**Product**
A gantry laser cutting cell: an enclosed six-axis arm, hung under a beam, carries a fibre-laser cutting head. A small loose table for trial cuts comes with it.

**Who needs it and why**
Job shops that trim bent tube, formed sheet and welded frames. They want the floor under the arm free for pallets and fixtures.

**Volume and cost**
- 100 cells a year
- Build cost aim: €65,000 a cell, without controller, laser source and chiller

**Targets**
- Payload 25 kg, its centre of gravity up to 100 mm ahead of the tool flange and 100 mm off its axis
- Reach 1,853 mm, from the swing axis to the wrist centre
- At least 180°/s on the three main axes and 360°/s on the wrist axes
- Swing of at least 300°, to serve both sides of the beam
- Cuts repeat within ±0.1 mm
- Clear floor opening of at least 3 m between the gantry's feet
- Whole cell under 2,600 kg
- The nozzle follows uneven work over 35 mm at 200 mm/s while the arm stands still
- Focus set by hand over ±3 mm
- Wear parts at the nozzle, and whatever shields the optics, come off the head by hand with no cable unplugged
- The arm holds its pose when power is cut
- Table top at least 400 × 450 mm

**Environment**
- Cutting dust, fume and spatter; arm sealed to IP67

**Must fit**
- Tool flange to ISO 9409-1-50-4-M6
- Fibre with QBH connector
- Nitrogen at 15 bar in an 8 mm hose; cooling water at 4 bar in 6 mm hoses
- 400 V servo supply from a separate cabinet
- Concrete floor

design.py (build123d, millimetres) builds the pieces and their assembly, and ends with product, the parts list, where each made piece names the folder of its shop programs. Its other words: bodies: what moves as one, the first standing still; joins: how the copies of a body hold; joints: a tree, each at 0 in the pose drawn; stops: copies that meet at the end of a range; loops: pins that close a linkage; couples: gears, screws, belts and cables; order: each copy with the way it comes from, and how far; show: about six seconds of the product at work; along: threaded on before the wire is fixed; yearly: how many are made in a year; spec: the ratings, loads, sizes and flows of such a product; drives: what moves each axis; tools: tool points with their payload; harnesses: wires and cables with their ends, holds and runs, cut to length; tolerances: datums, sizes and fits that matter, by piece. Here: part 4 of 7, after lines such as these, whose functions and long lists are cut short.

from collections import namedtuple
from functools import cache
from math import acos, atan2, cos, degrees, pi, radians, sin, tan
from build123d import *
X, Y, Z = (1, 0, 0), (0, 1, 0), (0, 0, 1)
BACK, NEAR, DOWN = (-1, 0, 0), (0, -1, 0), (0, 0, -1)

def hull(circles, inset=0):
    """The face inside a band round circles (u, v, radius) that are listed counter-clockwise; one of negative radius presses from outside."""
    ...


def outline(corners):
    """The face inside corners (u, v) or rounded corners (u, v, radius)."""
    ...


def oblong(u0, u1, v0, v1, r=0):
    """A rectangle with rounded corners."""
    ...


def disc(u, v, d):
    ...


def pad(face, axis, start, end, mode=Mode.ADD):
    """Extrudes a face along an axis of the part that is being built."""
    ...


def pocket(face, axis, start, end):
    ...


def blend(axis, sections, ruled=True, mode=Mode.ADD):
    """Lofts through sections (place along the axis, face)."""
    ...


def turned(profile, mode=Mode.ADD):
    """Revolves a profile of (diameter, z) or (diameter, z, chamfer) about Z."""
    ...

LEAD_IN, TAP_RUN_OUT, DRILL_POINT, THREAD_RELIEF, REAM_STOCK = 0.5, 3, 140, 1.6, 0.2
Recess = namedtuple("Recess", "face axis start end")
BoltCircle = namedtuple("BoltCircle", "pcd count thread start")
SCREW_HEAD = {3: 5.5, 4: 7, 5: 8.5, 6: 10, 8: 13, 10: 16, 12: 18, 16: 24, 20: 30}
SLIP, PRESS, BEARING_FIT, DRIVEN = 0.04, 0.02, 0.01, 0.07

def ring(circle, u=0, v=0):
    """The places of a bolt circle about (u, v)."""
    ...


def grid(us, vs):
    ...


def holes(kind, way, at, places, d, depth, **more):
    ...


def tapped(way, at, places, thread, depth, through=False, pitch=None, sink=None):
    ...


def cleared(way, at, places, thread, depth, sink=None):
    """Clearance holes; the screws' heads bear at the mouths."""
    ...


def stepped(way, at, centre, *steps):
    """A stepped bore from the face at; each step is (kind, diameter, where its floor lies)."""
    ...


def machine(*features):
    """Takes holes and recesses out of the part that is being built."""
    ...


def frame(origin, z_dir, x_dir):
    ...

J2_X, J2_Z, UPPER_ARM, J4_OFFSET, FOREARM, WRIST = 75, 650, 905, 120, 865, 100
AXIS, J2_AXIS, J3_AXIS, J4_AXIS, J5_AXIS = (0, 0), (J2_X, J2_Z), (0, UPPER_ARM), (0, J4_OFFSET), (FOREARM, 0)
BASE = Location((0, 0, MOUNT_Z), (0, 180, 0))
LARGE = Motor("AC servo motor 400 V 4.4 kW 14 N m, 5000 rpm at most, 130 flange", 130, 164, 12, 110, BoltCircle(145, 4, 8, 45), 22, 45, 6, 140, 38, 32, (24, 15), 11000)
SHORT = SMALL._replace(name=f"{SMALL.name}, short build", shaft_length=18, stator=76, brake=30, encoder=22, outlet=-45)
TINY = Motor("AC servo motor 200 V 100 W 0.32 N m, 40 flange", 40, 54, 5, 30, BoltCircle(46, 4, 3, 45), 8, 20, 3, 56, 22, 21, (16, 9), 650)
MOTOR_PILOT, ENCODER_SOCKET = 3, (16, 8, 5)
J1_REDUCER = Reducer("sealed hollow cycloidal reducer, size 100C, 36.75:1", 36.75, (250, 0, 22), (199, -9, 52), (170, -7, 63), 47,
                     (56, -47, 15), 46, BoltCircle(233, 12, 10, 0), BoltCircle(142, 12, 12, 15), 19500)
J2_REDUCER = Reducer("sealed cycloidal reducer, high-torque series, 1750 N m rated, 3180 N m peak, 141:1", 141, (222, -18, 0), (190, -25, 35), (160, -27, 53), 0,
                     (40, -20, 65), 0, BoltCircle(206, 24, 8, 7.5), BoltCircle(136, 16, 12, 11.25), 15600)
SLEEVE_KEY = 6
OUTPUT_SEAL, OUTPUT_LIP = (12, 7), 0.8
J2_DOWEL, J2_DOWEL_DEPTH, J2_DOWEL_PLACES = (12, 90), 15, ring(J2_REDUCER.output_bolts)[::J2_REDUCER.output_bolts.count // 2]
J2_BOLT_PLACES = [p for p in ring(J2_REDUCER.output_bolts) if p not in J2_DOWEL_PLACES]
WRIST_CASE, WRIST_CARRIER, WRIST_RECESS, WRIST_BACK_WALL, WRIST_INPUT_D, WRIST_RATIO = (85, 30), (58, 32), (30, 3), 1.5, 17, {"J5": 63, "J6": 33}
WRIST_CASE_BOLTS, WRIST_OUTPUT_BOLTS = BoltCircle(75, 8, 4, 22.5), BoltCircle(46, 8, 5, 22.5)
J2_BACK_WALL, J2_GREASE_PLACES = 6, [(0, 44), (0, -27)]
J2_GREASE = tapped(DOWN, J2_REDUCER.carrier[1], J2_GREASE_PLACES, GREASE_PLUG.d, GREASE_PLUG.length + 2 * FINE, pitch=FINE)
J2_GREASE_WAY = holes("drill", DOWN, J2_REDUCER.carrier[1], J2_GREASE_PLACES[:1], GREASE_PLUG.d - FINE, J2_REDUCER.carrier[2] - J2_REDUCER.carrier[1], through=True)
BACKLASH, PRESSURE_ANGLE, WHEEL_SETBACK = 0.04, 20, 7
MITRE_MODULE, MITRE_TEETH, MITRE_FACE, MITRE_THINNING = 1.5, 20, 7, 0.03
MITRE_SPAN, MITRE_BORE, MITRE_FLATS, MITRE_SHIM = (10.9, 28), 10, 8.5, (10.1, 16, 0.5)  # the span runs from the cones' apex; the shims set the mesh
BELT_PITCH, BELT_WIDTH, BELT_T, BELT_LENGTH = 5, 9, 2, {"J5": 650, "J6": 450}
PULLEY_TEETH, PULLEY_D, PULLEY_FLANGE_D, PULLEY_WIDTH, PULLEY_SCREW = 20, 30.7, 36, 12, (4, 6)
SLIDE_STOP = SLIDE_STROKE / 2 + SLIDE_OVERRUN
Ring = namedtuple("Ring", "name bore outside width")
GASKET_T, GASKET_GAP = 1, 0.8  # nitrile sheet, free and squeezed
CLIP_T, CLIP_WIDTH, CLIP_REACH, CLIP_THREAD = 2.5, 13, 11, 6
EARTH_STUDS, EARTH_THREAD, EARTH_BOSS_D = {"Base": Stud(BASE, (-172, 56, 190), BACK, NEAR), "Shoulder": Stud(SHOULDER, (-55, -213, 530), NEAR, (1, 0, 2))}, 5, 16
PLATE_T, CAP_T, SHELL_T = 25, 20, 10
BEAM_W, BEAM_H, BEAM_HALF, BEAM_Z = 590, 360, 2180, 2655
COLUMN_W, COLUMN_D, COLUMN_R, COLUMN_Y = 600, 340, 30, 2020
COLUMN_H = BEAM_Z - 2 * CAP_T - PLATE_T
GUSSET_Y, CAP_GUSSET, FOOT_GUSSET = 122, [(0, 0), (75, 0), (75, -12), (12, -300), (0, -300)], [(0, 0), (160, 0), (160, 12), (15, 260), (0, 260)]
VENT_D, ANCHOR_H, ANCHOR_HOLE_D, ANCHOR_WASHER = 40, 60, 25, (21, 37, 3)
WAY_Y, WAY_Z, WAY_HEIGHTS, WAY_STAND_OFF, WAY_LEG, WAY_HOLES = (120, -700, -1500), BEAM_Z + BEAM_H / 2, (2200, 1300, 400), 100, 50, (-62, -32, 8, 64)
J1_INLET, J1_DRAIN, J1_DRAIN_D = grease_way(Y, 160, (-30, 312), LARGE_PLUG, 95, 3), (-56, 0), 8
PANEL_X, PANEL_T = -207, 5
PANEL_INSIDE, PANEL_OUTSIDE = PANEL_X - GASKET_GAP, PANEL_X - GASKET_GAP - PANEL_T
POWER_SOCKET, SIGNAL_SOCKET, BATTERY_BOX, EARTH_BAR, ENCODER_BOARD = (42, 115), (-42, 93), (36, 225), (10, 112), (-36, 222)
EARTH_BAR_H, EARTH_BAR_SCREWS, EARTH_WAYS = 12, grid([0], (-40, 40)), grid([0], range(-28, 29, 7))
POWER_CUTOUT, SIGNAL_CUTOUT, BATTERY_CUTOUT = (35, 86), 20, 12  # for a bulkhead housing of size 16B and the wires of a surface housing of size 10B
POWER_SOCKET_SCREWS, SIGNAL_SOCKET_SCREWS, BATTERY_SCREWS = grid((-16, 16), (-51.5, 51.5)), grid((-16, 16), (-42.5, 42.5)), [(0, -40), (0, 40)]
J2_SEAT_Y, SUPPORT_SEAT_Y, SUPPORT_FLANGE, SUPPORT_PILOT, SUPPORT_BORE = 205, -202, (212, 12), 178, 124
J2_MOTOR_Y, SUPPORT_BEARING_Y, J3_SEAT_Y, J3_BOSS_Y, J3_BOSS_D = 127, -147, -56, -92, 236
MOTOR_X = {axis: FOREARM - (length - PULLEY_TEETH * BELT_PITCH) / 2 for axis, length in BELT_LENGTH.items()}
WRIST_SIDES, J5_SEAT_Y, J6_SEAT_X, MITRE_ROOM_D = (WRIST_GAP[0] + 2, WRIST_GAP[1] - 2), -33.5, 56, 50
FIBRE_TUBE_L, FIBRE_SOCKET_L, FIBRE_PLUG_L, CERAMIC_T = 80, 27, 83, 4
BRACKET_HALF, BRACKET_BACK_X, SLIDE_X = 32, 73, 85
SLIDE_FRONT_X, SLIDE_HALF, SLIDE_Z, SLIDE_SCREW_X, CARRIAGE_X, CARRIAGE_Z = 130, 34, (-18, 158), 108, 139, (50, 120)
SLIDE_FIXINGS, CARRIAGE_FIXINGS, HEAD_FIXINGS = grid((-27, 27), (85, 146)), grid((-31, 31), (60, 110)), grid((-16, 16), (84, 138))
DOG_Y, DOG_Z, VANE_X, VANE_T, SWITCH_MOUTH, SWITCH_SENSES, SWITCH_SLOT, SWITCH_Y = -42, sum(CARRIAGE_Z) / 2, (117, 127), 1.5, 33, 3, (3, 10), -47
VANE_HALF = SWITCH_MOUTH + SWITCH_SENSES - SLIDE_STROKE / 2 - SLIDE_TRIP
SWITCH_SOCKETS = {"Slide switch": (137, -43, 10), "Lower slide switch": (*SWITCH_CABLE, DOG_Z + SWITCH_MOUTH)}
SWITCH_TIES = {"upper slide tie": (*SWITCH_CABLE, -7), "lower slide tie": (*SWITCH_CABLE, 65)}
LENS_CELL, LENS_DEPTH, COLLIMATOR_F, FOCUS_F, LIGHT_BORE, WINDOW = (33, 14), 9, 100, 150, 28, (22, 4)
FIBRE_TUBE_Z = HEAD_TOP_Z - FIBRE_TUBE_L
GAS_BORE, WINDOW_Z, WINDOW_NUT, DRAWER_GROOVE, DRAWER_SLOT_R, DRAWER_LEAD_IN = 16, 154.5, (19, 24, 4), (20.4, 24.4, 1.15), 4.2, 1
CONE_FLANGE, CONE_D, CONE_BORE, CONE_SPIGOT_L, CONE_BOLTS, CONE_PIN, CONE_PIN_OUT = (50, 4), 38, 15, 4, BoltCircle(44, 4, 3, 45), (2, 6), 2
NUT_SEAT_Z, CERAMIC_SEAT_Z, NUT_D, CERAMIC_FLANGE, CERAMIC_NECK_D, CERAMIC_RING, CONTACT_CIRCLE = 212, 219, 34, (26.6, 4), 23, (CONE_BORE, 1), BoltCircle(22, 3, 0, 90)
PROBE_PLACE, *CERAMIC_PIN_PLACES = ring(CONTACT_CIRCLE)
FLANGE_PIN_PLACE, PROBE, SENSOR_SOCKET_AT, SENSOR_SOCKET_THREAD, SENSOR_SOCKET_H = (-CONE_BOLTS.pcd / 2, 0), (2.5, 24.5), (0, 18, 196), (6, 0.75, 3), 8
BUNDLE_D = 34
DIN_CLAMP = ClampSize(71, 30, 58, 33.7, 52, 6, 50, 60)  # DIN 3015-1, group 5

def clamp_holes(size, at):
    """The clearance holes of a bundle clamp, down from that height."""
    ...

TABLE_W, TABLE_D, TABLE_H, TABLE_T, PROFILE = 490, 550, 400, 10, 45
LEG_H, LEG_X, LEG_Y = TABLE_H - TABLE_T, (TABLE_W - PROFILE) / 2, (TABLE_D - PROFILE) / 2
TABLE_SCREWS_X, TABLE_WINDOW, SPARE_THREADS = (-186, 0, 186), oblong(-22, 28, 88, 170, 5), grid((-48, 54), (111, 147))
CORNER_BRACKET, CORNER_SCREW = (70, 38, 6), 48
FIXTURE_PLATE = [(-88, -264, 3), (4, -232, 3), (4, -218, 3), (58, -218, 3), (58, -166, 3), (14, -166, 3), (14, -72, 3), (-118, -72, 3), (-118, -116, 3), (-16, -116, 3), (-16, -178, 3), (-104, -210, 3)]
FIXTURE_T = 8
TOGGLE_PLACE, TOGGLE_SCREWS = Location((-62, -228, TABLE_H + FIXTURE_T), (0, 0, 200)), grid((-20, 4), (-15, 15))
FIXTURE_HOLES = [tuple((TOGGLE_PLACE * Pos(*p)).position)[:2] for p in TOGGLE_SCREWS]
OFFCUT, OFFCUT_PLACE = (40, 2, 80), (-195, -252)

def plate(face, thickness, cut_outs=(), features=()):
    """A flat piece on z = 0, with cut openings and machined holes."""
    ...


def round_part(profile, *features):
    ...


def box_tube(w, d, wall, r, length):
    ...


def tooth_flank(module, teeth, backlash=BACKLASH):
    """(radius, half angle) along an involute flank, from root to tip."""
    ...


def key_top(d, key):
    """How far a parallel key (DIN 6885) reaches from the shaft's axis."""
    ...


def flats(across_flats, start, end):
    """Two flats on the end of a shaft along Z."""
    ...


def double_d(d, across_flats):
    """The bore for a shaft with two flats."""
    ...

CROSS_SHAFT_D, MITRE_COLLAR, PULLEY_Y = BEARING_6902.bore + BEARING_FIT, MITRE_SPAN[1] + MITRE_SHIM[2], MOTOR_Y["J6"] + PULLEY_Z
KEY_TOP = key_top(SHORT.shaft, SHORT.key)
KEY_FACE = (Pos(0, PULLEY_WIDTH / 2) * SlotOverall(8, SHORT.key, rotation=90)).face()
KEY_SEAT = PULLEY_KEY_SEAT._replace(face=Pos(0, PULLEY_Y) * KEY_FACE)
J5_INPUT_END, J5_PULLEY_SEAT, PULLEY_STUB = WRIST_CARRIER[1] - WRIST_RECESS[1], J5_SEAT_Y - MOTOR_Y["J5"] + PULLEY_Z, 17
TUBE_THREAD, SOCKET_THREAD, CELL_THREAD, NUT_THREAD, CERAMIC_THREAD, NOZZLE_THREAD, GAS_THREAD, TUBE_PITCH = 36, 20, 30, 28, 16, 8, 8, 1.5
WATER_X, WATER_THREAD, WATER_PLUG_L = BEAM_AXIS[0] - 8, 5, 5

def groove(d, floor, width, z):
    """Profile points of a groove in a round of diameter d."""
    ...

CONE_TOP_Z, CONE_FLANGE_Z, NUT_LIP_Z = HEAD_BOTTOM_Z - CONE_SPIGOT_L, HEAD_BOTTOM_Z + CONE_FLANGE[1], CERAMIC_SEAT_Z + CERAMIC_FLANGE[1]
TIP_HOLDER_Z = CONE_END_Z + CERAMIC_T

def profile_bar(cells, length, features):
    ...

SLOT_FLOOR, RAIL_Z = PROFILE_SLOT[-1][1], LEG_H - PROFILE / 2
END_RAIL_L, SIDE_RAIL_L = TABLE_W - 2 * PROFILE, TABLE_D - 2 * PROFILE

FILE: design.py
# The heads of the rail screws bear on the leg's core; seats on all four sides let one leg serve at each corner.
LEG_HOLES = [*(cleared(way, sum(way) * SLOT_FLOOR, [(0, RAIL_Z - PROFILE * abs(way[0]))], 8, SLOT_FLOOR + 1, sink=(14, PROFILE / 2 - SLOT_FLOOR)) for way in (X, Y, BACK, NEAR)),
             tapped(Y, SLOT_FLOOR, [(0, LEG_H - 2 * PROFILE - CORNER_SCREW)], 6, 2 * SLOT_FLOOR, through=True)]
END_RAIL_HOLES = [tapped(DOWN, 0, [(0, -PROFILE)], 8, 18), tapped(Z, END_RAIL_L, [(0, -PROFILE)], 8, 18),
                  tapped(Y, SLOT_FLOOR, [(0, END_RAIL_L / 2 + x) for x in TABLE_SCREWS_X], 6, 16)]
SIDE_RAIL_HOLES = [tapped(DOWN, 0, [AXIS], 8, 18), tapped(Z, SIDE_RAIL_L, [AXIS], 8, 18),
                   tapped(NEAR, -PROFILE - SLOT_FLOOR, grid([0], (CORNER_SCREW, SIDE_RAIL_L - CORNER_SCREW)), 6, 16)]
TABLE_BOLTS = cleared(Z, TABLE_T - 6.5, grid(TABLE_SCREWS_X, (-LEG_Y, LEG_Y)), 6, TABLE_T - 6.5, sink=(13, 6.5))
TOGGLE_THREADS = tapped(Z, TABLE_T, FIXTURE_HOLES + SPARE_THREADS, 5, TABLE_T, through=True)


def make_table_leg():
    return profile_bar(1, LEG_H, LEG_HOLES)


def make_end_rail():
    return profile_bar(2, END_RAIL_L, END_RAIL_HOLES)


def make_side_rail():
    return profile_bar(2, SIDE_RAIL_L, SIDE_RAIL_HOLES)


TABLE_TOP, TABLE_EDGE = oblong(-TABLE_W / 2, TABLE_W / 2, -TABLE_D / 2, TABLE_D / 2, 3), 0.5


def make_table_top():
    with BuildPart() as part:
        add(plate(TABLE_TOP, TABLE_T, [TABLE_WINDOW]))
        chamfer(part.edges().filter_by(Axis.Z, reverse=True), TABLE_EDGE)
        machine(TABLE_BOLTS, TOGGLE_THREADS)
    return part.part


def make_fixture_plate():
    return plate(outline(FIXTURE_PLATE), FIXTURE_T, [disc(*p, FIXTURE_T) for p in FIXTURE_HOLES])


def make_tube_offcut():
    size, wall, length = OFFCUT
    return box_tube(size, size, wall, 2 * wall, length)


# ---------------------------------------------------------------- Bought parts


@cache
def cap_screw(thread, length):
    with BuildPart() as part:
        head = SCREW_HEAD[thread]
        turned([(0, -length), (thread, -length, min(0.12 * thread, 0.6)), (thread, 0), (head, 0), (head, thread, thread / 10), (0, thread)])
        with BuildSketch(Plane.XY.offset(thread)):
            RegularPolygon(0.4 * thread, 6, major_radius=False)
        extrude(amount=-0.55 * thread, mode=Mode.SUBTRACT)
    return part.part


def lock_nut(thread, across_flats, height, collar):
    """A hexagon nut with a nylon ring in its collar."""
    with BuildPart() as part:
        with BuildSketch():
            RegularPolygon(across_flats / 2, 6, major_radius=False)
            Circle(thread / 2, mode=Mode.SUBTRACT)
        extrude(amount=height)
        turned([(thread, height), (across_flats - 2, height), (across_flats - 6, height + collar), (thread, height + collar)])
    return part.part


def make_anchor_stud():
    """What stands above the floor of a bonded M20 anchor."""
    return round_part([(0, 0), (20, 0), (20, ANCHOR_H, 1.5), (0, ANCHOR_H)])


@cache
def set_screw(thread, length):
    """A headless socket screw or plug, with its top at z = 0."""
    with BuildPart() as part:
        turned([(0, -length), (thread, -length, min(0.12 * thread, 0.6)), (thread, 0), (0, 0)])
        with BuildSketch():
            RegularPolygon(thread / 4, 6, major_radius=False)
        extrude(amount=-0.39 * min(length, 2 * thread), mode=Mode.SUBTRACT)
    return part.part


def o_ring(bore, cord):
    with BuildPart() as part:
        Torus((bore + cord) / 2, cord / 2)
    return part.part


def dowel(d, length):
    return round_part([(0, 0), (d, 0, LEAD_IN), (d, length, LEAD_IN), (0, length)])


def spring_pin(d, length):
    """A slotted pin, ISO 8752, all but closed by its hole."""
    with BuildPart() as part:
        turned([(0.6 * d, 0), (d + 0.09, 0, 1.5), (d + 0.09, length, 1.5), (0.6 * d, length)])
        pocket(oblong(0, d, -0.5, 0.5), Z, 0, length)
    return part.part


def sleeve(bore, d, length):
    return round_part([(bore, 0), (d, 0), (d, length), (bore, length)])


EYE_BOLTS = {8: (20, 6, 14, 4, 13), 12: (30, 10, 21, 6, 20.5)}  # collar, its height, ring radius, wire radius, shank


@cache
def eye_bolt(thread):
    collar, height, r, wire, shank = EYE_BOLTS[thread]
    with BuildPart() as part:
        turned([(0, -shank), (thread, -shank, LEAD_IN), (thread, 0), (collar, 0), (collar, height, height / 2), (0, height)])
        with Locations((0, 0, r + wire + 1)):
            Torus(r, wire, rotation=(90, 0, 0))
    return part.part


def key(d, width, start, end, mode=Mode.ADD, play=0):
    """A parallel key on a shaft along Z, or its way in a hub."""
    pad(oblong(d / 2 - 1.5, key_top(d, width) + play, -width / 2, width / 2), Z, start, end, mode)


def rotor_profile(m, gap=0):
    """Shaft, magnets, brake disc and code disc; with a gap, the room that they turn in."""
    brake, code, shaft = -m.stator - m.brake / 2, -m.stator - m.brake - m.encoder / 2, m.shaft + 0.04 * gap
    drum = lambda d, z0, z1: [(shaft, z0 - gap / 20), (d + gap, z0 - gap / 20), (d + gap, z1 + gap / 20), (shaft, z1 + gap / 20)]
    return [(0, code - 1 - gap / 20), *drum(0.4 * m.square, code - 1, code + 1)[1:], *drum(0.7 * m.square, brake - 2, brake + 2),
            *drum(0.5 * m.square, 12 - m.stator, -m.flange - 12), (shaft, m.shaft_length, LEAD_IN), (0, m.shaft_length)]


@cache
def motor_stator(m):
    half, neck, (socket_w, socket_h) = m.square / 2, (m.bolts.pcd - SCREW_HEAD[m.bolts.thread]) / 2 - 1.5, m.socket
    square = oblong(-half, half, -half, half)
    with BuildPart() as part:
        pad((square & disc(*AXIS, m.corners)).face(), Z, -m.flange, 0)
        pad(disc(*AXIS, m.pilot - SLIP), Z, 0, MOTOR_PILOT)
        pad((square & Rot(0, 0, 45) * oblong(-neck, neck, -neck, neck)).face(), Z, -m.stator, -m.flange)
        pad(oblong(-socket_w / 2, socket_w / 2, half, half + socket_h), Z, -m.stator, 18 - m.stator)
        turned(rotor_profile(m, 1), Mode.SUBTRACT)
        machine(motor_bolts(m))
    return part.part


def motor_bolts(m):
    return cleared(DOWN, -m.flange, ring(m.bolts), m.bolts.thread, m.flange)


@cache
def motor_rotor(m):
    with BuildPart() as part:
        turned(rotor_profile(m))
        key(m.shaft, m.key, 0.5 * m.shaft_length, m.shaft_length - 1)
    return part.part


@cache
def motor_brake(m):
    with BuildPart() as part:
        turned([(0, -m.stator - m.brake), (0.9 * m.square, -m.stator - m.brake, 2), (0.9 * m.square, -m.stator), (0, -m.stator)])
        turned(rotor_profile(m, 1), Mode.SUBTRACT)
    return part.part


def encoder_d(m):
    return min(0.8 * m.square, 72)


def encoder_mouth(m):
    """Where the encoder's plug goes in: at the rear or at the side."""
    rear, r = -m.stator - m.brake - m.encoder, encoder_d(m) / 2
    if m.outlet is None:
        return Plane((0, 0, rear - ENCODER_SOCKET[2]), X, DOWN)
    return Plane(Rot(0, 0, m.outlet) * frame((0, r + ENCODER_SOCKET[2], rear + m.encoder / 2), Y, X))


@cache
def motor_encoder(m):
    rear, d, (w, h, depth) = -m.stator - m.brake - m.encoder, encoder_d(m), ENCODER_SOCKET
    with BuildPart() as part:
        turned([(0, rear), (d, rear, 3), (d, rear + m.encoder), (0, rear + m.encoder)])
        extrude(encoder_mouth(m) * oblong(-w / 2, w / 2, -h / 2, h / 2), amount=-depth - 2)
        turned(rotor_profile(m, 1), Mode.SUBTRACT)
    return part.part


# The slide's motor is square from end to end, with a groove for each screw. Its two leads end in inline plug pairs; they are drawn stiff
SLIDE_CAP, SLIDE_LEAD_D, INLINE_SOCKET, INLINE_PLUG = 45, 5, (16, 12, 24), (14, 10, 16)


def slide_motor_section():
    half, groove = TINY.square / 2, TINY.bolts.pcd / 2 * cos(pi / 4) - SCREW_HEAD[TINY.bolts.thread] / 2 - 0.3
    return (oblong(-half, half, -half, half) - [Rot(0, 0, a) * oblong(groove, TINY.square, groove, TINY.square, 3) for a in range(0, 360, 90)]).face()


def make_slide_stator():
    half = TINY.square / 2
    with BuildPart() as part:
        pad(oblong(-half, half, -half, half, 2), Z, -TINY.flange, 0)
        pad(disc(*AXIS, TINY.pilot - SLIP), Z, 0, MOTOR_PILOT)
        pad(slide_motor_section(), Z, -TINY.stator, -TINY.flange)
        turned(rotor_profile(TINY, 1), Mode.SUBTRACT)
        machine(motor_bolts(TINY))
    return part.part


def make_slide_brake():
    with BuildPart() as part:
        pad(slide_motor_section(), Z, -TINY.stator - TINY.brake, -TINY.stator)
        turned(rotor_profile(TINY, 1), Mode.SUBTRACT)
    return part.part


def make_slide_encoder():
    """A square cap, with a hole for the key over each screw."""
    half, front = SLIDE_CAP / 2, -TINY.stator - TINY.brake
    with BuildPart() as part:
        pad(oblong(-half, half, -half, half, 3), Z, front - TINY.encoder, front)
        chamfer(part.faces().sort_by(Axis.Z)[0].edges(), 1.5)
        turned(rotor_profile(TINY, 1), Mode.SUBTRACT)
        machine(cleared(Z, front, ring(TINY.bolts), 5, TINY.encoder))
    return part.part


SLIDE_REAR_Z = SLIDE_Z[0] - TINY.stator - TINY.brake - TINY.encoder
INLINE = {"Slide power": frame((134, 8, -140), (0.25, 0.15, -1), (0, 1, 0.15)), "Slide code": frame((117, -2, -143), (0.25, 0.15, -1), (0, 1, 0.15))}


def motor_lead(outlet, span, inline):
    """A moulded outlet on the motor, and the lead from it up to an inline socket."""
    start, end = Vector(*tuple(outlet.center())[:2], min(span)), Plane(inline)
    with BuildPart() as part:
        pad(outlet, Z, *span)
        sweep(Pos(start) * disc(*AXIS, SLIDE_LEAD_D), Edge.make_spline([start, end.origin], [Vector(DOWN), end.z_dir]))
    return part.part


def make_slide_power_lead():
    x, (w, h) = SLIDE_SCREW_X + TINY.square / 2, TINY.socket
    return motor_lead(oblong(x, x + h + 7, -w / 2, w / 2, 2), (SLIDE_Z[0] - TINY.stator - 12, SLIDE_Z[0] - 20), INLINE["Slide power"])


def make_slide_code_lead():
    return motor_lead(disc(SLIDE_SCREW_X + 5, -4, 9), (SLIDE_REAR_Z - 3, SLIDE_REAR_Z), INLINE["Slide code"])


def make_inline_socket():
    w, h, length = INLINE_SOCKET
    with BuildPart() as part:
        pad(oblong(-w / 2, w / 2, -h / 2, h / 2, 1), Z, length / 2, length)
        pad(oblong(1 - w / 2, w / 2 - 1, 1 - h / 2, h / 2 - 1, 1), Z, 0, length / 2)
    return part.part


def make_inline_plug():
    """Its latch reaches back over the socket."""
    (w, h, length), (socket_w, _, mouth) = INLINE_PLUG, INLINE_SOCKET
    with BuildPart() as part:
        pad(oblong(-w / 2, w / 2, -h / 2, h / 2, 1), Z, mouth, mouth + length)
        pad(oblong(-socket_w / 2 - 2, -w / 2, -2, 2), Z, mouth + 2, mouth + 5)
        pad(oblong(-socket_w / 2 - 2, -socket_w / 2 - 0.5, -2, 2), Z, mouth - 7, mouth + 11)
    return part.part


def carrier_rim(r, play=0):
    """The carrier's outside, with the two main bearing rows that hold it in the case."""
    d, (_, low, high) = r.carrier[0] + play, r.body
    rows = [[(d, z - 5), (d + 10, z), (d, z + 5)] for z in (low + OUTPUT_SEAL[1] * (r is J2_REDUCER) + 8, high - OUTPUT_SEAL[1] - 8)]
    return [(d, r.carrier[1] - 100 * play), *rows[0], *rows[1], (d, r.carrier[2], LEAD_IN)]


def output_seal(r):
    """The size of the lip seal between case and carrier."""
    return Ring(r.name, r.carrier[0], r.carrier[0] + OUTPUT_SEAL[0], OUTPUT_SEAL[1])


def input_rim(r, play=0):
    """The input's outside within the carrier, with the sun gear or eccentric."""
    d, (_, _, top) = r.sleeve[0] + play, r.sleeve
    z = r.carrier[1] + (10 if r is J2_REDUCER else 4)
    return [(d, z - play), (d + 12, z - play), (d + 12, z + 12 + play), (d, z + 12 + play), (d, top + 10 * play)]


def case_bolts(r):
    way, at = (DOWN, r.flange[1]) if r is J2_REDUCER else (Z, r.flange[2])
    return cleared(way, at, ring(r.case_bolts), r.case_bolts.thread, r.flange[2] - r.flange[1])


def output_holes(r):
    places, thread = ring(r.output_bolts), r.output_bolts.thread
    return cleared(DOWN, r.carrier[1], J2_BOLT_PLACES, thread, r.carrier[2] - r.carrier[1]) if r is J2_REDUCER else tapped(Z, r.carrier[2], places, thread, 1.8 * thread)


def wheel_z(r, wheel):
    return r.body[1] - WHEEL_SETBACK - wheel.width


def reducer_case(r):
    (flange, f0, f1), (body, low, high) = r.flange, r.body
    with BuildPart() as part:
        turned([(0, low), (body - SLIP, low, LEAD_IN), (body - SLIP, f0), (flange, f0), (flange, f1), (body - SLIP, f1), (body - SLIP, high, LEAD_IN), (0, high)])
        rim = carrier_rim(r, 0.04)
        turned([(0, rim[0][1]), *rim, (0, rim[-1][1])], Mode.SUBTRACT)
        pocket(disc(*AXIS, output_seal(r).outside), Z, high, high - output_seal(r).width)
        if r is J2_REDUCER:
            pocket(disc(*AXIS, output_seal(r).outside), Z, low, low + output_seal(r).width)
        machine(case_bolts(r))
    return part.part

def reducer_carrier(r):
    (_, low, high), inside = r.carrier, input_rim(r, 0.04)
    top = [(r.bore, high), (r.bore, inside[-1][1]), inside[-1]] if r.bore else [(inside[-1][0], high)]
    others = {J1_REDUCER: [holes("drill", Z, high, [J1_DRAIN], J1_DRAIN_D, high - low, through=True)],
              J2_REDUCER: [holes("ream", Z, high, J2_DOWEL_PLACES, J2_DOWEL[0], high - low, through=True), J2_GREASE, J2_GREASE_WAY]}
    back = [(inside[0][0], low + J2_BACK_WALL), (0, low + J2_BACK_WALL), (0, low)] if r is J2_REDUCER else [(inside[0][0], low)]
    return round_part([*back, *carrier_rim(r), *top, *inside[-2::-1]], output_holes(r), *others.get(r, []))


def reducer_input(r, wheel=None, bearing=None):
    d, low, high = r.sleeve
    with BuildPart() as part:
        if wheel:
            seat = wheel_z(r, wheel)
            journal = [(bearing.bore, low, LEAD_IN), (bearing.bore, low + bearing.width), (d - 2, low + bearing.width), (d, low + bearing.width + 1)] if bearing else [(d, low, LEAD_IN)]
            collar = [(d, seat + wheel.width), (d + 6, seat + wheel.width), (d + 6, r.carrier[1] - 1), (d, r.carrier[1] - 1)]
            turned([(r.sleeve_bore, low), *journal, *collar, *input_rim(r), (r.sleeve_bore, high)])
            key(d, SLEEVE_KEY, seat + 1, seat + wheel.width - 1)
        else:
            floor = J2_SEAT_Y - J2_MOTOR_Y - LARGE.shaft_length
            turned([(0, low), (d, low), *input_rim(r), (LARGE.shaft, high, LEAD_IN), (LARGE.shaft, floor), (0, floor)])
            key(LARGE.shaft, LARGE.key, floor, high, Mode.SUBTRACT, 0.3)
    return part.part


@cache
def bearing_ring(b, outer):
    """One ring of a bearing; the rolling row is drawn with the inner one."""
    row, mid = (b.outside - b.bore) / 8, b.width / 2
    split = b.bore + 0.42 * (b.outside - b.bore) + 0.02 * outer
    d = b.outside if outer else b.bore
    return round_part([(d, 0, 0.3), (split, 0), (split, mid - row), (split + 2 * row, mid), (split, mid + row), (split, b.width), (d, b.width, 0.3)])


def lip_seal(s, bite=0.04):
    """bite: how far its lip is drawn into the shaft."""
    return round_part([(s.bore + 2, 0), (s.outside, 0, 0.3), (s.outside, s.width), (s.outside - 3, s.width), (s.outside - 3, 1.5), (s.bore + 4, 1.5),
                       (s.bore + 3, s.width - 1), (s.bore + 1, s.width - 1), (s.bore - 2 * bite, s.width - 2)])


ALONG_X, ALONG_Y = frame((0, 0, 0), X, Y), frame((0, 0, 0), Y, X)
WRIST_CASE_HOLES = cleared(Z, WRIST_CASE[1] - 7, ring(WRIST_CASE_BOLTS), 4, WRIST_CASE[1] - 7, sink=(7.5, 7))
WRIST_OUTPUT_THREADS = tapped(Z, WRIST_CARRIER[1], ring(WRIST_OUTPUT_BOLTS), 5, 9.5)


def wrist_roller_row(play=0):
    """The crossed roller row between the case and the output of a wrist reducer."""
    d, z = WRIST_CARRIER[0] + play, WRIST_CASE[1] / 2
    return [(d, z - 4), (d + 8, z), (d, z + 4)]


def wrist_eccentric(play=0):
    """The eccentrics on the input of a wrist reducer."""
    d = WRIST_INPUT_D + play
    return [(d, 8 - play), (d + 10, 8 - play), (d + 10, 20 + play), (d, 20 + play)]


@cache
def make_wrist_reducer_case():
    (d, length), bore = WRIST_CASE, WRIST_CARRIER[0] + 0.04
    return round_part([(WRIST_INPUT_D + 0.04, 0), (d - PRESS, 0, LEAD_IN), (d - PRESS, length, LEAD_IN), (bore, length), *wrist_roller_row(0.04)[::-1],
                       (bore, WRIST_BACK_WALL), (WRIST_INPUT_D + 0.04, WRIST_BACK_WALL)], WRIST_CASE_HOLES)


def wrist_reducer_output(hollow):
    (d, length), bore = WRIST_CARRIER, WRIST_INPUT_D + 0.04
    back, floor = WRIST_BACK_WALL + 0.5, length - WRIST_RECESS[1]
    middle = [(bore, floor)] if hollow else [(0, floor), (0, floor - 2), (bore, floor - 2)]
    return round_part([(bore, back), (d, back), *wrist_roller_row(), (d, length, LEAD_IN), (WRIST_RECESS[0], length, LEAD_IN), (WRIST_RECESS[0], floor),
                       *middle, *wrist_eccentric(0.04)[::-1]], WRIST_OUTPUT_THREADS)


def make_j5_reducer_input():
    """Its bore takes the pulley shaft through the output, which stands still while the case turns with the wrist."""
    bore = Recess(double_d(MITRE_BORE, MITRE_FLATS), Z, J5_INPUT_END - PULLEY_STUB - 1, J5_INPUT_END)
    return round_part([(0, 0), (WRIST_INPUT_D, 0), *wrist_eccentric(), (WRIST_INPUT_D, J5_INPUT_END), (0, J5_INPUT_END)], bore)


def make_j6_reducer_input():
    """Its shaft comes out at the back."""
    end, collar = MITRE_SPAN[0] - J6_SEAT_X, MITRE_COLLAR - J6_SEAT_X
    return round_part([(0, end), (MITRE_BORE + PRESS, end, LEAD_IN), (MITRE_BORE + PRESS, collar), (WRIST_INPUT_D, collar), *wrist_eccentric(), (WRIST_INPUT_D, 26), (0, 26)],
                      *flats(MITRE_FLATS, end, collar - MITRE_SHIM[2]))


@cache
def make_mitre_gear():
    """A bevel gear of 45 degrees whose cone has its apex at the origin; its spiral teeth are drawn straight"""
    pitch_r, slant, (toe_z, back_z) = MITRE_MODULE * MITRE_TEETH / 2, cos(pi / 4), MITRE_SPAN
    half = [(r * cos(a) - pitch_r / slant, r * sin(a)) for r, a in tooth_flank(MITRE_MODULE, MITRE_TEETH / slant, MITRE_THINNING)]
    half.insert(0, (half[0][0] - 0.4, half[0][1]))
    heel = [Vector(pitch_r + u * slant, v, pitch_r - u * slant) for u, v in half + [(u, -v) for u, v in half[::-1]]]
    toe = [p * (1 - MITRE_FACE * slant / pitch_r) for p in heel]
    tooth = Solid.make_loft([Wire.make_polygon(heel), Wire.make_polygon(toe)], True)
    with BuildPart() as part:
        turned([(0, toe_z), (18.2, toe_z), (27.2, 16.3), (27.2, 18), (24, 18), (24, back_z, LEAD_IN), (0, back_z)])
        with PolarLocations(0, MITRE_TEETH):
            add(tooth)
        pocket(double_d(MITRE_BORE, MITRE_FLATS), Z, toe_z - 1, back_z)
    return part.part


PULLEY_THREAD = tapped(Y, PULLEY_D / 2, [(0, PULLEY_WIDTH / 2)], PULLEY_SCREW[0], (PULLEY_D - SHORT.shaft) / 2 + 0.5, through=True)


@cache
def make_pulley():
    with BuildPart() as part:
        with BuildSketch():
            Circle(PULLEY_D / 2)
            with PolarLocations(PULLEY_D / 2 - 0.5, PULLEY_TEETH):
                Circle(1.5, mode=Mode.SUBTRACT)
        extrude(amount=PULLEY_WIDTH)
        for z in (0, PULLEY_WIDTH - 1):
            pad(disc(*AXIS, PULLEY_FLANGE_D), Z, z, z + 1)
        pocket(disc(*AXIS, SHORT.shaft), Z, 0, PULLEY_WIDTH)
        key(SHORT.shaft, SHORT.key, 0, PULLEY_WIDTH, Mode.SUBTRACT, 0.3)
        machine(PULLEY_THREAD)
    return part.part


def make_pulley_key():
    with BuildPart() as part:
        pad(KEY_FACE, X, KEY_SEAT.end, KEY_TOP)
    return part.part


def toothed_belt(axis):
    """The back of a toothed belt, from its motor."""
    wheels = [(x, 0, PULLEY_D / 2) for x in (0, FOREARM - MOTOR_X[axis])]
    return plate(hull(wheels, -BELT_T), BELT_WIDTH, [hull(wheels)])


def clip_centre(d):
    return (d / 2 + CLIP_REACH, 0, d / 2 + CLIP_T)


@cache
def cushioned_clip(d):
    x, _, z = clip_centre(d)
    with BuildPart() as part:
        pad(oblong(-7, x, -CLIP_WIDTH / 2, CLIP_WIDTH / 2), Z, 0, CLIP_T - 0.5)
        pad(disc(x, z, d + 2 * CLIP_T - 0.2), Y, -CLIP_WIDTH / 2, CLIP_WIDTH / 2)
        pocket(disc(x, z, d), Y, -CLIP_WIDTH, CLIP_WIDTH)
        machine(CLIP_HOLE)
    return part.part


CLIP_HOLE = cleared(Z, CLIP_T - 0.5, [AXIS], CLIP_THREAD, CLIP_T)


@cache
def make_bundle_clamp():
    """Both halves, as they sit when closed."""
    c = DIN_CLAMP
    with BuildPart() as part:
        pad(oblong(-c.length / 2, c.length / 2, -c.width / 2, c.width / 2, 3), Z, 0, c.height)
        pocket(disc(0, c.height / 2, c.bore), Y, -c.width, c.width)
        machine(clamp_holes(c, c.grip)._replace(sink=(SCREW_HEAD[c.thread] + 1, c.height - c.grip)))
    return part.part


# Connectors and the battery box stand on the outside of the connector plate, toward -z.
POWER_SOCKET_HOLES = cleared(DOWN, -5, POWER_SOCKET_SCREWS, 4, 5)
SIGNAL_SOCKET_HOLES = cleared(DOWN, -5.5, SIGNAL_SOCKET_SCREWS, 4, 5.5)
BATTERY_HOLES = cleared(DOWN, -3, BATTERY_SCREWS, 4, 3)
EARTH_BAR_HOLES = cleared(Z, 3, EARTH_BAR_SCREWS, EARTH_THREAD, 3)
SOCKET_INSIDE, POWER_PLUG_END, SIGNAL_PLUG_END, SIGNAL_JOINT = 12, -105, -152, -52


def make_power_socket():
    with BuildPart() as part:
        pad(oblong(-21.5, 21.5, -56.5, 56.5, 4), Z, -5, 0)
        pad(oblong(-21.5, 21.5, -46.5, 46.5, 5), Z, -28, -5)
        pad(oblong(-17, 17, -40, 40, 3), Z, 0, SOCKET_INSIDE)
        machine(POWER_SOCKET_HOLES)
    return part.part


def make_power_plug():
    with BuildPart() as part:
        blend(Z, [(-28, oblong(-21.5, 21.5, -46.5, 46.5, 5)), (-85, oblong(-19, 19, -32, 32, 8))])
        pad(disc(*AXIS, 30), Z, POWER_PLUG_END, -85)
    return part.part


def make_signal_socket():
    """A surface housing with a latch at each end."""
    with BuildPart() as part:
        pad(oblong(-21.5, 21.5, -47.5, 47.5, 4), Z, -5.5, 0)
        pad(oblong(-21.5, 21.5, -36.5, 36.5, 5), Z, SIGNAL_JOINT, -5.5)
        pad(disc(*AXIS, SIGNAL_CUTOUT - 1), Z, 0, SOCKET_INSIDE)
        for way in (-1, 1):
            pad(hull([(0, SIGNAL_JOINT + 14, 6), (0, SIGNAL_JOINT - 12, 7), (6, SIGNAL_JOINT - 2, 5)]), Y, way * 36.5, way * 39)
        machine(SIGNAL_SOCKET_HOLES)
    return part.part


def make_signal_plug():
    """A high hood with its cable gland."""
    with BuildPart() as part:
        blend(Z, [(SIGNAL_JOINT, oblong(-21.5, 21.5, -36.5, 36.5, 5)), (SIGNAL_JOINT - 46, oblong(-21, 21, -35.5, 35.5, 6)), (SIGNAL_JOINT - 72, oblong(-19, 19, -24, 24, 9))])
        pad(outline(ring(BoltCircle(34, 6, 0, 30))), Z, SIGNAL_JOINT - 90, SIGNAL_JOINT - 72)
        turned([(0, SIGNAL_PLUG_END), (28, SIGNAL_PLUG_END, 5), (28, SIGNAL_JOINT - 90), (0, SIGNAL_JOINT - 90)])
    return part.part


def make_battery_box():
    with BuildPart() as part:
        pad(oblong(-8, 8, -46, 46, 5), Z, -3, 0)
        pad(oblong(-31, 31, -34, 34, 4), Z, -22, 0)
        pad(disc(*AXIS, BATTERY_CUTOUT - 1), Z, 0, SOCKET_INSIDE)
        machine(BATTERY_HOLES)
    return part.part


def make_earth_bar():
    """It stands on the inside of the connector plate, on its bare foot."""
    with BuildPart() as part:
        pad(oblong(-5, 5, -46, 46, 3), Z, 0, EARTH_BAR_HOLES.depth)
        pad(oblong(-5, 5, -33, 33), Z, 0, EARTH_BAR_H)
        machine(EARTH_BAR_HOLES)
    return part.part


def slide_guide(play=0):
    """The section of the carriage inside the slide's housing."""
    half = [(95 - play, 22 + play), (122 + play, 22 + play), (122 + play, 12 + play), (SLIDE_FRONT_X + 0.5, 12 + play)]
    return outline(half + [(x, -y) for x, y in half[::-1]])


def slide_screw_profile(play=0):
    top = SLIDE_Z[0] + 7
    return [(0, top - play), (20 + play, top - play), (20 + play, 16 + play), (10 + play, 16 + play), (10 + play, SLIDE_Z[1] - 8 + play), (0, SLIDE_Z[1] - 8 + play)]


SLIDE_THREADS = [tapped(BACK, SLIDE_X, SLIDE_FIXINGS, 5, 10), tapped(DOWN, SLIDE_Z[0], ring(TINY.bolts, SLIDE_SCREW_X), 3, 8)]
CARRIAGE_THREADS = tapped(X, CARRIAGE_X, CARRIAGE_FIXINGS, 4, CARRIAGE_X - SLIDE_FRONT_X - 0.5, through=True)


def make_slide_housing():
    with BuildPart() as part:
        pad(oblong(SLIDE_X, SLIDE_FRONT_X, -SLIDE_HALF, SLIDE_HALF, 2), Z, *SLIDE_Z)
        pocket(slide_guide(0.02), Z, CARRIAGE_Z[0] - SLIDE_STOP, CARRIAGE_Z[1] + SLIDE_STOP)
        add(Pos(SLIDE_SCREW_X, 0, 0) * round_part(slide_screw_profile(0.04)), mode=Mode.SUBTRACT)
        machine(*stepped(DOWN, SLIDE_Z[0], (SLIDE_SCREW_X, 0), ("seat", TINY.pilot, SLIDE_Z[0] + 4), ("room", 14, SLIDE_Z[0] + 8)), *SLIDE_THREADS)
        for way in (-1, 1):
            pocket(oblong(102, 108, 10, 150, 2.5), Y, way * SLIDE_HALF, way * (SLIDE_HALF - 3))
        for x, y, z in SWITCH_TIES.values():
            pad(oblong(x - 3, x + 3, z - 5, z + 5), Y, -SLIDE_HALF, y + 2)
            pocket(oblong(x - 3, x + 3, z - 2.5, z + 2.5), Y, -SLIDE_HALF, y + 4)
        sunk_heads(NEAR, -SLIDE_HALF, grid((111, 123), [-4]), 3)
    return part.part


def sunk_heads(way, at, places, thread):
    """The heads of a bought unit's own screws, flush in their counterbores."""
    axis, head = tuple(map(abs, way)), SCREW_HEAD[thread]
    for u, v in places:
        pocket((disc(u, v, head + 1) - disc(u, v, head)).face(), axis, at, at - 1.5 * sum(way))
        pocket(outline(ring(BoltCircle(thread, 6, 0, 0), u, v)), axis, at, at - 1.5 * sum(way))


def switch_slot(way):
    """The slot of the switch that lies that way along z."""
    (width, depth), mouth = SWITCH_SLOT, DOG_Z + way * SWITCH_MOUTH
    return Recess(oblong(VANE_X[0] - 2, VANE_X[1] + 2, DOG_Y - width / 2, DOG_Y + width / 2), Z, mouth, mouth + way * depth)


def make_slide_switch():
    """The upper limit switch."""
    top, mouth = SWITCH_SOCKETS["Slide switch"][2], DOG_Z - SWITCH_MOUTH
    with BuildPart() as part:
        pad(oblong(116, SLIDE_FRONT_X, 22, mouth, 2), Y, -SLIDE_HALF, -SLIDE_HALF - 4)
        pad(outline([(116, mouth, 2), (116, 22, 2), (130, top, 2), (144, top, 2), (144, mouth, 2)]), Y, -SLIDE_HALF - 4, SWITCH_Y)
        machine(switch_slot(-1))
        sunk_heads(NEAR, SWITCH_Y, grid([123], (27, 36)), 3)
    return part.part


def make_lower_slide_switch():
    with BuildPart() as part:
        pad(oblong(95, 128, DOG_Z + SWITCH_MOUTH, 146, 2), Y, -SLIDE_HALF, SWITCH_Y)
        machine(switch_slot(1))
        sunk_heads(NEAR, SWITCH_Y, grid((105, 121), [139]), 3)
    return part.part


def make_slide_dog():
    """The waisted barrel on the carriage that holds the vane."""
    with BuildPart() as part:
        pad(disc(DOG_Y, DOG_Z, 10), X, 107, 142)
        chamfer(part.edges().filter_by(GeomType.CIRCLE), 1)
        pocket((disc(DOG_Y, DOG_Z, 12) - disc(DOG_Y, DOG_Z, 7)).face(), X, 122, 130)
        pad(disc(CARRIAGE_X - 4, DOG_Z, 7), Y, -36, DOG_Y)
        add(make_slide_vane(), mode=Mode.SUBTRACT)
    return part.part


def make_slide_vane():
    with BuildPart() as part:
        pad(oblong(*VANE_X, DOG_Z - VANE_HALF, DOG_Z + VANE_HALF, 1), Y, DOG_Y - VANE_T / 2, DOG_Y + VANE_T / 2)
    return part.part


def make_slide_carriage():
    with BuildPart() as part:
        pad(slide_guide(), Z, *CARRIAGE_Z)
        pad(oblong(SLIDE_FRONT_X + 0.5, CARRIAGE_X, -36, 36), Z, *CARRIAGE_Z)
        pocket(disc(SLIDE_SCREW_X, 0, 10.1), Z, *CARRIAGE_Z)
        machine(CARRIAGE_THREADS)
    return part.part


def make_slide_screw():
    with BuildPart() as part:
        turned(slide_screw_profile())
        pocket(disc(*AXIS, TINY.shaft), Z, SLIDE_Z[0], SLIDE_Z[0] + TINY.shaft_length)
        key(TINY.shaft, TINY.key, SLIDE_Z[0], SLIDE_Z[0] + TINY.shaft_length, Mode.SUBTRACT, 0.3)
    return part.part


FIBRE_SOCKET_Z = FIBRE_TUBE_Z - FIBRE_SOCKET_L
FIBRE_PLUG_Z, WATER_NIPPLES, WATER_NIPPLE_Z = FIBRE_SOCKET_Z - FIBRE_PLUG_L, grid([-15], (-6, 6)), FIBRE_SOCKET_Z - 22
FIBRE_BEND_R, FIBRE_BOOT_D, FIBRE_BOOT_ANGLE = 65, 12, 26


def fibre_arc(angle):
    """The place on the fibre's bend, so many degrees behind its plug."""
    return Pos(0, FIBRE_BEND_R, FIBRE_PLUG_Z) * Rot(angle, 0, 0) * Pos(0, -FIBRE_BEND_R, 0)


def make_fibre_socket():
    return round_part([(16, FIBRE_SOCKET_Z), (26, FIBRE_SOCKET_Z), (31, FIBRE_SOCKET_Z + 12), (31, FIBRE_TUBE_Z), (SOCKET_THREAD, FIBRE_TUBE_Z), (SOCKET_THREAD, FIBRE_TUBE_Z + 8), (16, FIBRE_TUBE_Z + 8)])


def make_fibre_plug():
    with BuildPart() as part:
        turned([(0, FIBRE_PLUG_Z), (20, FIBRE_PLUG_Z, 1), *groove(20, 18.5, 1.5, FIBRE_PLUG_Z + 14), (20, FIBRE_PLUG_Z + 25), (22, FIBRE_PLUG_Z + 26),
                *groove(22, 20.5, 1.5, FIBRE_PLUG_Z + 58), (22, FIBRE_SOCKET_Z), (16, FIBRE_SOCKET_Z), (16, FIBRE_TUBE_Z), (0, FIBRE_TUBE_Z)])
        pad(oblong(-20, 0, -10.5, 10.5, 4), Z, FIBRE_SOCKET_Z - 12, FIBRE_SOCKET_Z - 2)
        for place in WATER_NIPPLES:
            pad(disc(*place, 8), Z, WATER_NIPPLE_Z, FIBRE_SOCKET_Z - 12)
    return part.part


def make_fibre_boot():
    with BuildPart() as part:
        revolve(fibre_arc(0) * disc(*AXIS, FIBRE_BOOT_D), Axis((0, FIBRE_BEND_R, FIBRE_PLUG_Z), X), FIBRE_BOOT_ANGLE)
    return part.part


@cache
def make_lens_cell():
    """A lens in its cell, which is threaded at z = 0."""
    (d, t), z = LENS_CELL, LENS_DEPTH
    return round_part([(0, z - 3), (16, z - 2.4), (CELL_THREAD, z - 1), (CELL_THREAD, 0), (d - 0.1, 0), (d - 0.1, t), (LIGHT_BORE, t), (LIGHT_BORE, z + 1), (16, z + 2.4), (0, z + 3)])


def make_protective_window():
    return plate(disc(*AXIS, WINDOW[0] - 0.1), WINDOW[1])


def make_window_nut():
    """A threaded ring with two slots for its key; it bears at z = 0."""
    bore, d, height = WINDOW_NUT
    return round_part([(bore, 0), (d, 0), (d, height), (bore, height)], Recess(oblong(-d, d, -0.8, 0.8), Z, height - 1, height))


THUMB_SCREW, THUMB_KNOB = (3, 10), (9, 8)


def make_thumb_screw():
    (thread, length), (d, height) = THUMB_SCREW, THUMB_KNOB
    with BuildPart() as part:
        turned([(0, -length), (thread, -length, 0.4), (thread, 0), (2 * thread, 0), (2 * thread, height / 2), (d, height / 2), (d, height, LEAD_IN), (0, height)])
        with BuildSketch(Plane.XY.offset(height / 2)):
            with PolarLocations(d / 2, 16):
                Circle(0.4)
        extrude(amount=height / 2, mode=Mode.SUBTRACT)
    return part.part


def make_ceramic_ring():
    top, pilot, flange = CERAMIC_SEAT_Z - 3, CONE_BORE - SLIP, CERAMIC_FLANGE[0]
    return round_part([(11, top), (pilot, top, LEAD_IN), (pilot, CERAMIC_SEAT_Z), (flange, CERAMIC_SEAT_Z), (flange, NUT_LIP_Z), (CERAMIC_NECK_D, NUT_LIP_Z), (CERAMIC_NECK_D, TIP_HOLDER_Z),
                       (CERAMIC_THREAD, TIP_HOLDER_Z), (CERAMIC_THREAD, TIP_HOLDER_Z + 5), (11, TIP_HOLDER_Z + 5)],
                      holes("room", DOWN, CERAMIC_SEAT_Z, CERAMIC_PIN_PLACES, CONE_PIN[0] + 0.1, CONE_PIN_OUT + 0.3))


def make_contact_probe():
    """As it sits, with its plunger pushed in by 1 mm."""
    d, length = PROBE
    return round_part([(0, -length), (d - SLIP, -length), (d - SLIP, -1), (1.5, -1), (1.5, 0, 0.3), (0, 0)])


def make_sensor_socket():
    """Its sprung contacts bear on the head of the probe."""
    (thread, _, length), reach = SENSOR_SOCKET_THREAD, SENSOR_SOCKET_AT[1] - PROBE_PLACE[1] - (PROBE[0] - SLIP) / 2
    with BuildPart() as part:
        turned([(0, -reach), (2, -reach), (2, -length), (thread, -length), (thread, 0), (6.35, 0), (6.35, SENSOR_SOCKET_H, 0.3), (0, SENSOR_SOCKET_H)])
        pad(outline(ring(BoltCircle(9, 6, 0, 0))), Z, 0, 3)
    return part.part


# Swivelling push-in elbows: thread and its length, body, bore, and the mouth.
Fitting = namedtuple("Fitting", "thread length d bore mouth")
GAS_FITTING, WATER_FITTING = Fitting(GAS_THREAD, 6, 15, 5, (20, 0, 13)), Fitting(WATER_THREAD, 3.5, 11, 3, (16, 0, 9))


def push_in_elbow(f):
    reach, _, height = f.mouth
    with BuildPart() as part:
        turned([(0, -f.length), (f.thread, -f.length), (f.thread, 0), (f.d, 0), (f.d, height + f.d / 2 + 1, 1.5), (0, height + f.d / 2 + 1)])
        pad(disc(0, height, f.d - 2), X, 0, reach)
        pocket(disc(*AXIS, f.bore), Z, -f.length, height + f.bore / 2)
        pocket(disc(0, height, f.bore - 0.5), X, 0, reach)
    return part.part


# The balancer hangs from its eye along x; its cord ends in a sling round the bundle.
BALANCER_OUTLET, SLING, SLING_AXIS = Vector(138, 0, 8), Vector(266, -130, 50), Vector(0.05, -1, -0.3).normalized()


def make_balancer():
    """Two shells with a seam; the near one has a sunk panel and two screws, the far one the knob that sets the spring."""
    shell, half = [(70, 0, 42), (130, -12, 8), (130, 12, 8)], 16
    with BuildPart() as part:
        pad(hull(shell), Y, -half, half)
        fillet([e for e in part.edges() if e.bounding_box().size.Y < 1], 6)
        pocket((hull(shell, -1) - hull(shell, 0.8)).face(), Y, -4, -3)
        pocket(hull([(70, 0, 34), (116, -10, 3), (116, 10, 3)]), Y, -half, 1 - half)
        sunk_heads(NEAR, -half, grid([126], (-7, 7)), 3)
        blend(Y, [(half, disc(*shell[0][:2], 54)), (half + 10, disc(*shell[0][:2], 48))])
        pad(disc(*AXIS, 10), X, 25, 32)
        with Locations((16.45, 0, 0)):
            Torus(9, 2.5, rotation=(90, 0, 0))
    return part.part


def make_balancer_cord():
    knot = SLING + (BALANCER_OUTLET - SLING).project_to_plane(Plane((0, 0, 0), z_dir=SLING_AXIS)).normalized() * (BUNDLE_D / 2 + 1)
    line = knot - BALANCER_OUTLET
    with BuildPart() as part:
        with Locations(Plane(BALANCER_OUTLET + Vector(1.2 * sin(radians(line.get_angle(Vector(X)))), 0, 0), z_dir=line)):
            Cylinder(1.2, line.length, align=(Align.CENTER, Align.CENTER, Align.MIN))
            with Locations((0, 0, 22)):
                Sphere(10)
            with Locations((0, 0, 42)):
                Cylinder(5, 16)
        extrude(Plane(SLING, z_dir=SLING_AXIS) * disc(*AXIS, BUNDLE_D + 5), amount=7, both=True)
        extrude(Plane(SLING, z_dir=SLING_AXIS) * disc(*AXIS, BUNDLE_D), amount=20, both=True, mode=Mode.SUBTRACT)
    return part.part


CORNER_HOLES = [cleared(Y, CORNER_BRACKET[2], [(0, -CORNER_SCREW)], 6, CORNER_BRACKET[2]), cleared(DOWN, -CORNER_BRACKET[2], [(0, CORNER_SCREW)], 6, CORNER_BRACKET[2])]
TOGGLE_HOLES = cleared(Z, 3, TOGGLE_SCREWS, 5, 3)
# The toggle clamp's rivets, in x and z. Shut, the link stands about 1 degree past the handle's line, and the handle's nose lies on the bar.
TOGGLE_PIVOT, BAR_PIVOT, LINK_FOOT, TOGGLE_LEAN, TOGGLE_CRANK, TOGGLE_RIVET = (4, 9), (-20, 22), (-0.6, 22), 18, 31, 4
TOGGLE_LEVER = Pos(TOGGLE_PIVOT[0], 0, TOGGLE_PIVOT[1]) * Rot(0, -TOGGLE_LEAN, 0)
LINK_HEAD = tuple((TOGGLE_LEVER * Pos(0, 0, TOGGLE_CRANK)).position)[::2]
BAR_HALF, CHEEK_HALF, HANDLE_HALF, TOGGLE_PLAY, BAR_TOP, TOGGLE_REACH, TOGGLE_OPEN = 2, 4.1, 6.2, 0.1, 27, 68, 23
PAD_Z, PAD_H, PAD_SQUEEZE, GRIP_Z = OFFCUT[1] - FIXTURE_T, 6, 0.4, (56, 96)
SPINDLE_HEAD = [(0, PAD_Z + 3), (8, PAD_Z + 3), (8, PAD_Z + 4.5), (5, PAD_Z + 4.5)]


def make_corner_bracket():
    size, width, t = CORNER_BRACKET
    with BuildPart() as part:
        pad(outline([(0, 0), (size, 0), (size, -t), (t, -size), (0, -size)]), X, -width / 2, width / 2)
        pocket(oblong(t, size, -size, -t), X, 3 - width / 2, width / 2 - 3)
        machine(*CORNER_HOLES)
    return part.part


def toggle_rivet(place, half, heads=True):
    pad(disc(*place, TOGGLE_RIVET), Y, -half, half)
    for way in (-1, 1) * heads:
        blend(Y, [(way * half, disc(*place, TOGGLE_RIVET + 3)), (way * (half + 1.2), disc(*place, TOGGLE_RIVET + 1))])


def toggle_eye(place):
    pocket(disc(*place, TOGGLE_RIVET + SLIP), Y, -HANDLE_HALF, HANDLE_HALF)


def make_toggle_clamp():
    """The foot and its two cheeks, with the rivets of bar and handle."""
    with BuildPart() as part:
        pad(outline([(-27, 0), (10, 0), (10, 14, 4), (-6, 14, 3), (-15, 28, 4), (-27, 28, 5)]), Y, -CHEEK_HALF, CHEEK_HALF)
        pocket(oblong(-30, 12, 3, 30), Y, -BAR_HALF - TOGGLE_PLAY, BAR_HALF + TOGGLE_PLAY)
        pad(oblong(-27, 11, -21, 21, 4), Z, 0, 3)
        toggle_rivet(BAR_PIVOT, CHEEK_HALF)
        toggle_rivet(TOGGLE_PIVOT, HANDLE_HALF + TOGGLE_PLAY)
        machine(TOGGLE_HOLES)
    return part.part


def make_toggle_bar():
    """Cranked down to pass into the tube. Two nuts lock an M5 spindle in its eye; the pad is moulded round the spindle's head."""
    with BuildPart() as part:
        pad(outline([(-25, 17, 4), (16, 17, 4), (30, 4, 8), (TOGGLE_REACH, 4), (TOGGLE_REACH, 12), (35, 12, 4), (20, BAR_TOP, 4), (-25, BAR_TOP, 4)]), Y, -BAR_HALF, BAR_HALF)
        pad(disc(TOGGLE_REACH, 0, 10), Z, 4, 12)
        add(Pos(TOGGLE_REACH, 0) * round_part([*SPINDLE_HEAD, (5, 16), (0, 16)]))
        for span in ((1, 4), (12, 15)):
            pad(outline(ring(BoltCircle(9.2, 6, 0, 0), TOGGLE_REACH)), Z, *span)
        toggle_rivet(LINK_FOOT, CHEEK_HALF, heads=False)
        toggle_eye(BAR_PIVOT)
    return part.part


def make_toggle_pad():
    return round_part([(0, PAD_Z - PAD_SQUEEZE), (10, PAD_Z - PAD_SQUEEZE), (12, PAD_Z + PAD_H, 1), (5, PAD_Z + PAD_H), *SPINDLE_HEAD[::-1]])


def make_toggle_link():
    with BuildPart() as part:
        pad(hull([(*LINK_FOOT, 4.5), (*LINK_HEAD, 4.5)]), Y, -CHEEK_HALF, CHEEK_HALF)
        pocket(disc(*LINK_FOOT, 22), Y, -BAR_HALF - TOGGLE_PLAY, BAR_HALF + TOGGLE_PLAY)
        for place in (LINK_FOOT, LINK_HEAD):
            toggle_eye(place)
    return part.part


def make_toggle_handle():
    """A fork over link and bar that closes into a flat stem; its nose bridges the bar."""
    gap, neck = CHEEK_HALF + TOGGLE_PLAY, TOGGLE_CRANK + 7
    with BuildPart() as part:
        for way in (-1, 1):
            pad(hull([(*TOGGLE_PIVOT, 5), (13, BAR_TOP + 2, 3), (*LINK_HEAD, 5.5)]), Y, way * gap, way * HANDLE_HALF)
        flank = [(gap, neck), (gap, TOGGLE_CRANK), (HANDLE_HALF, TOGGLE_CRANK), (HANDLE_HALF, neck + 1), (BAR_HALF, neck + 8), (BAR_HALF, GRIP_Z[0])]
        extrude(TOGGLE_LEVER * (Plane.YZ * outline(flank + [(-y, z) for y, z in flank[::-1]])), amount=4.5, both=True)
        pad(disc(13, BAR_TOP + 2, 4), Y, -gap, gap)
        toggle_rivet(LINK_HEAD, HANDLE_HALF)
        toggle_eye(TOGGLE_PIVOT)
    return part.part


def make_toggle_grip():
    with BuildPart() as part:
        blend(Z, [(GRIP_Z[0], oblong(-6, 6, -4, 4, 3.5)), (GRIP_Z[1], oblong(-8, 8, -5.5, 5.5, 5))])
        fillet(part.faces().sort_by(Axis.Z)[-1].edges(), 4)
    return part.part


# ---------------------------------------------------------------- Where the pieces stand

ENDS = [Rot(0, 0, turn) * Pos(0, COLUMN_Y, 0) for turn in (0, 180)]

GUSSETS = [end * Rot(0, 0, turn) * frame((COLUMN_W / 2, y + SHELL_T / 2, 0), NEAR, X) for end in ENDS for turn in (0, 180) for y in (-GUSSET_Y, GUSSET_Y)]
CAP_Z, SPACER_FLANGE_Z = PLATE_T + COLUMN_H, BEAM_Z - 2 * PLATE_T
WAY_BRACKETS = [frame((BEAM_W / 2 + WAY_STAND_OFF, y, WAY_Z), Z, NEAR) for y in WAY_Y] + [frame((COLUMN_W / 2 + WAY_STAND_OFF, -COLUMN_Y, z), NEAR, DOWN) for z in WAY_HEIGHTS]
CONNECTOR_PLATE = BASE * Pos(PANEL_OUTSIDE, 0, 0) * ALONG_X
EARTH_BAR_PLACE = CONNECTOR_PLATE * Pos(*EARTH_BAR, PANEL_T)
STUD = {name: s.link * frame(s.seat, s.up, s.toward) for name, s in EARTH_STUDS.items()}
SQUEEZE = (GASKET_T - GASKET_GAP) / 2
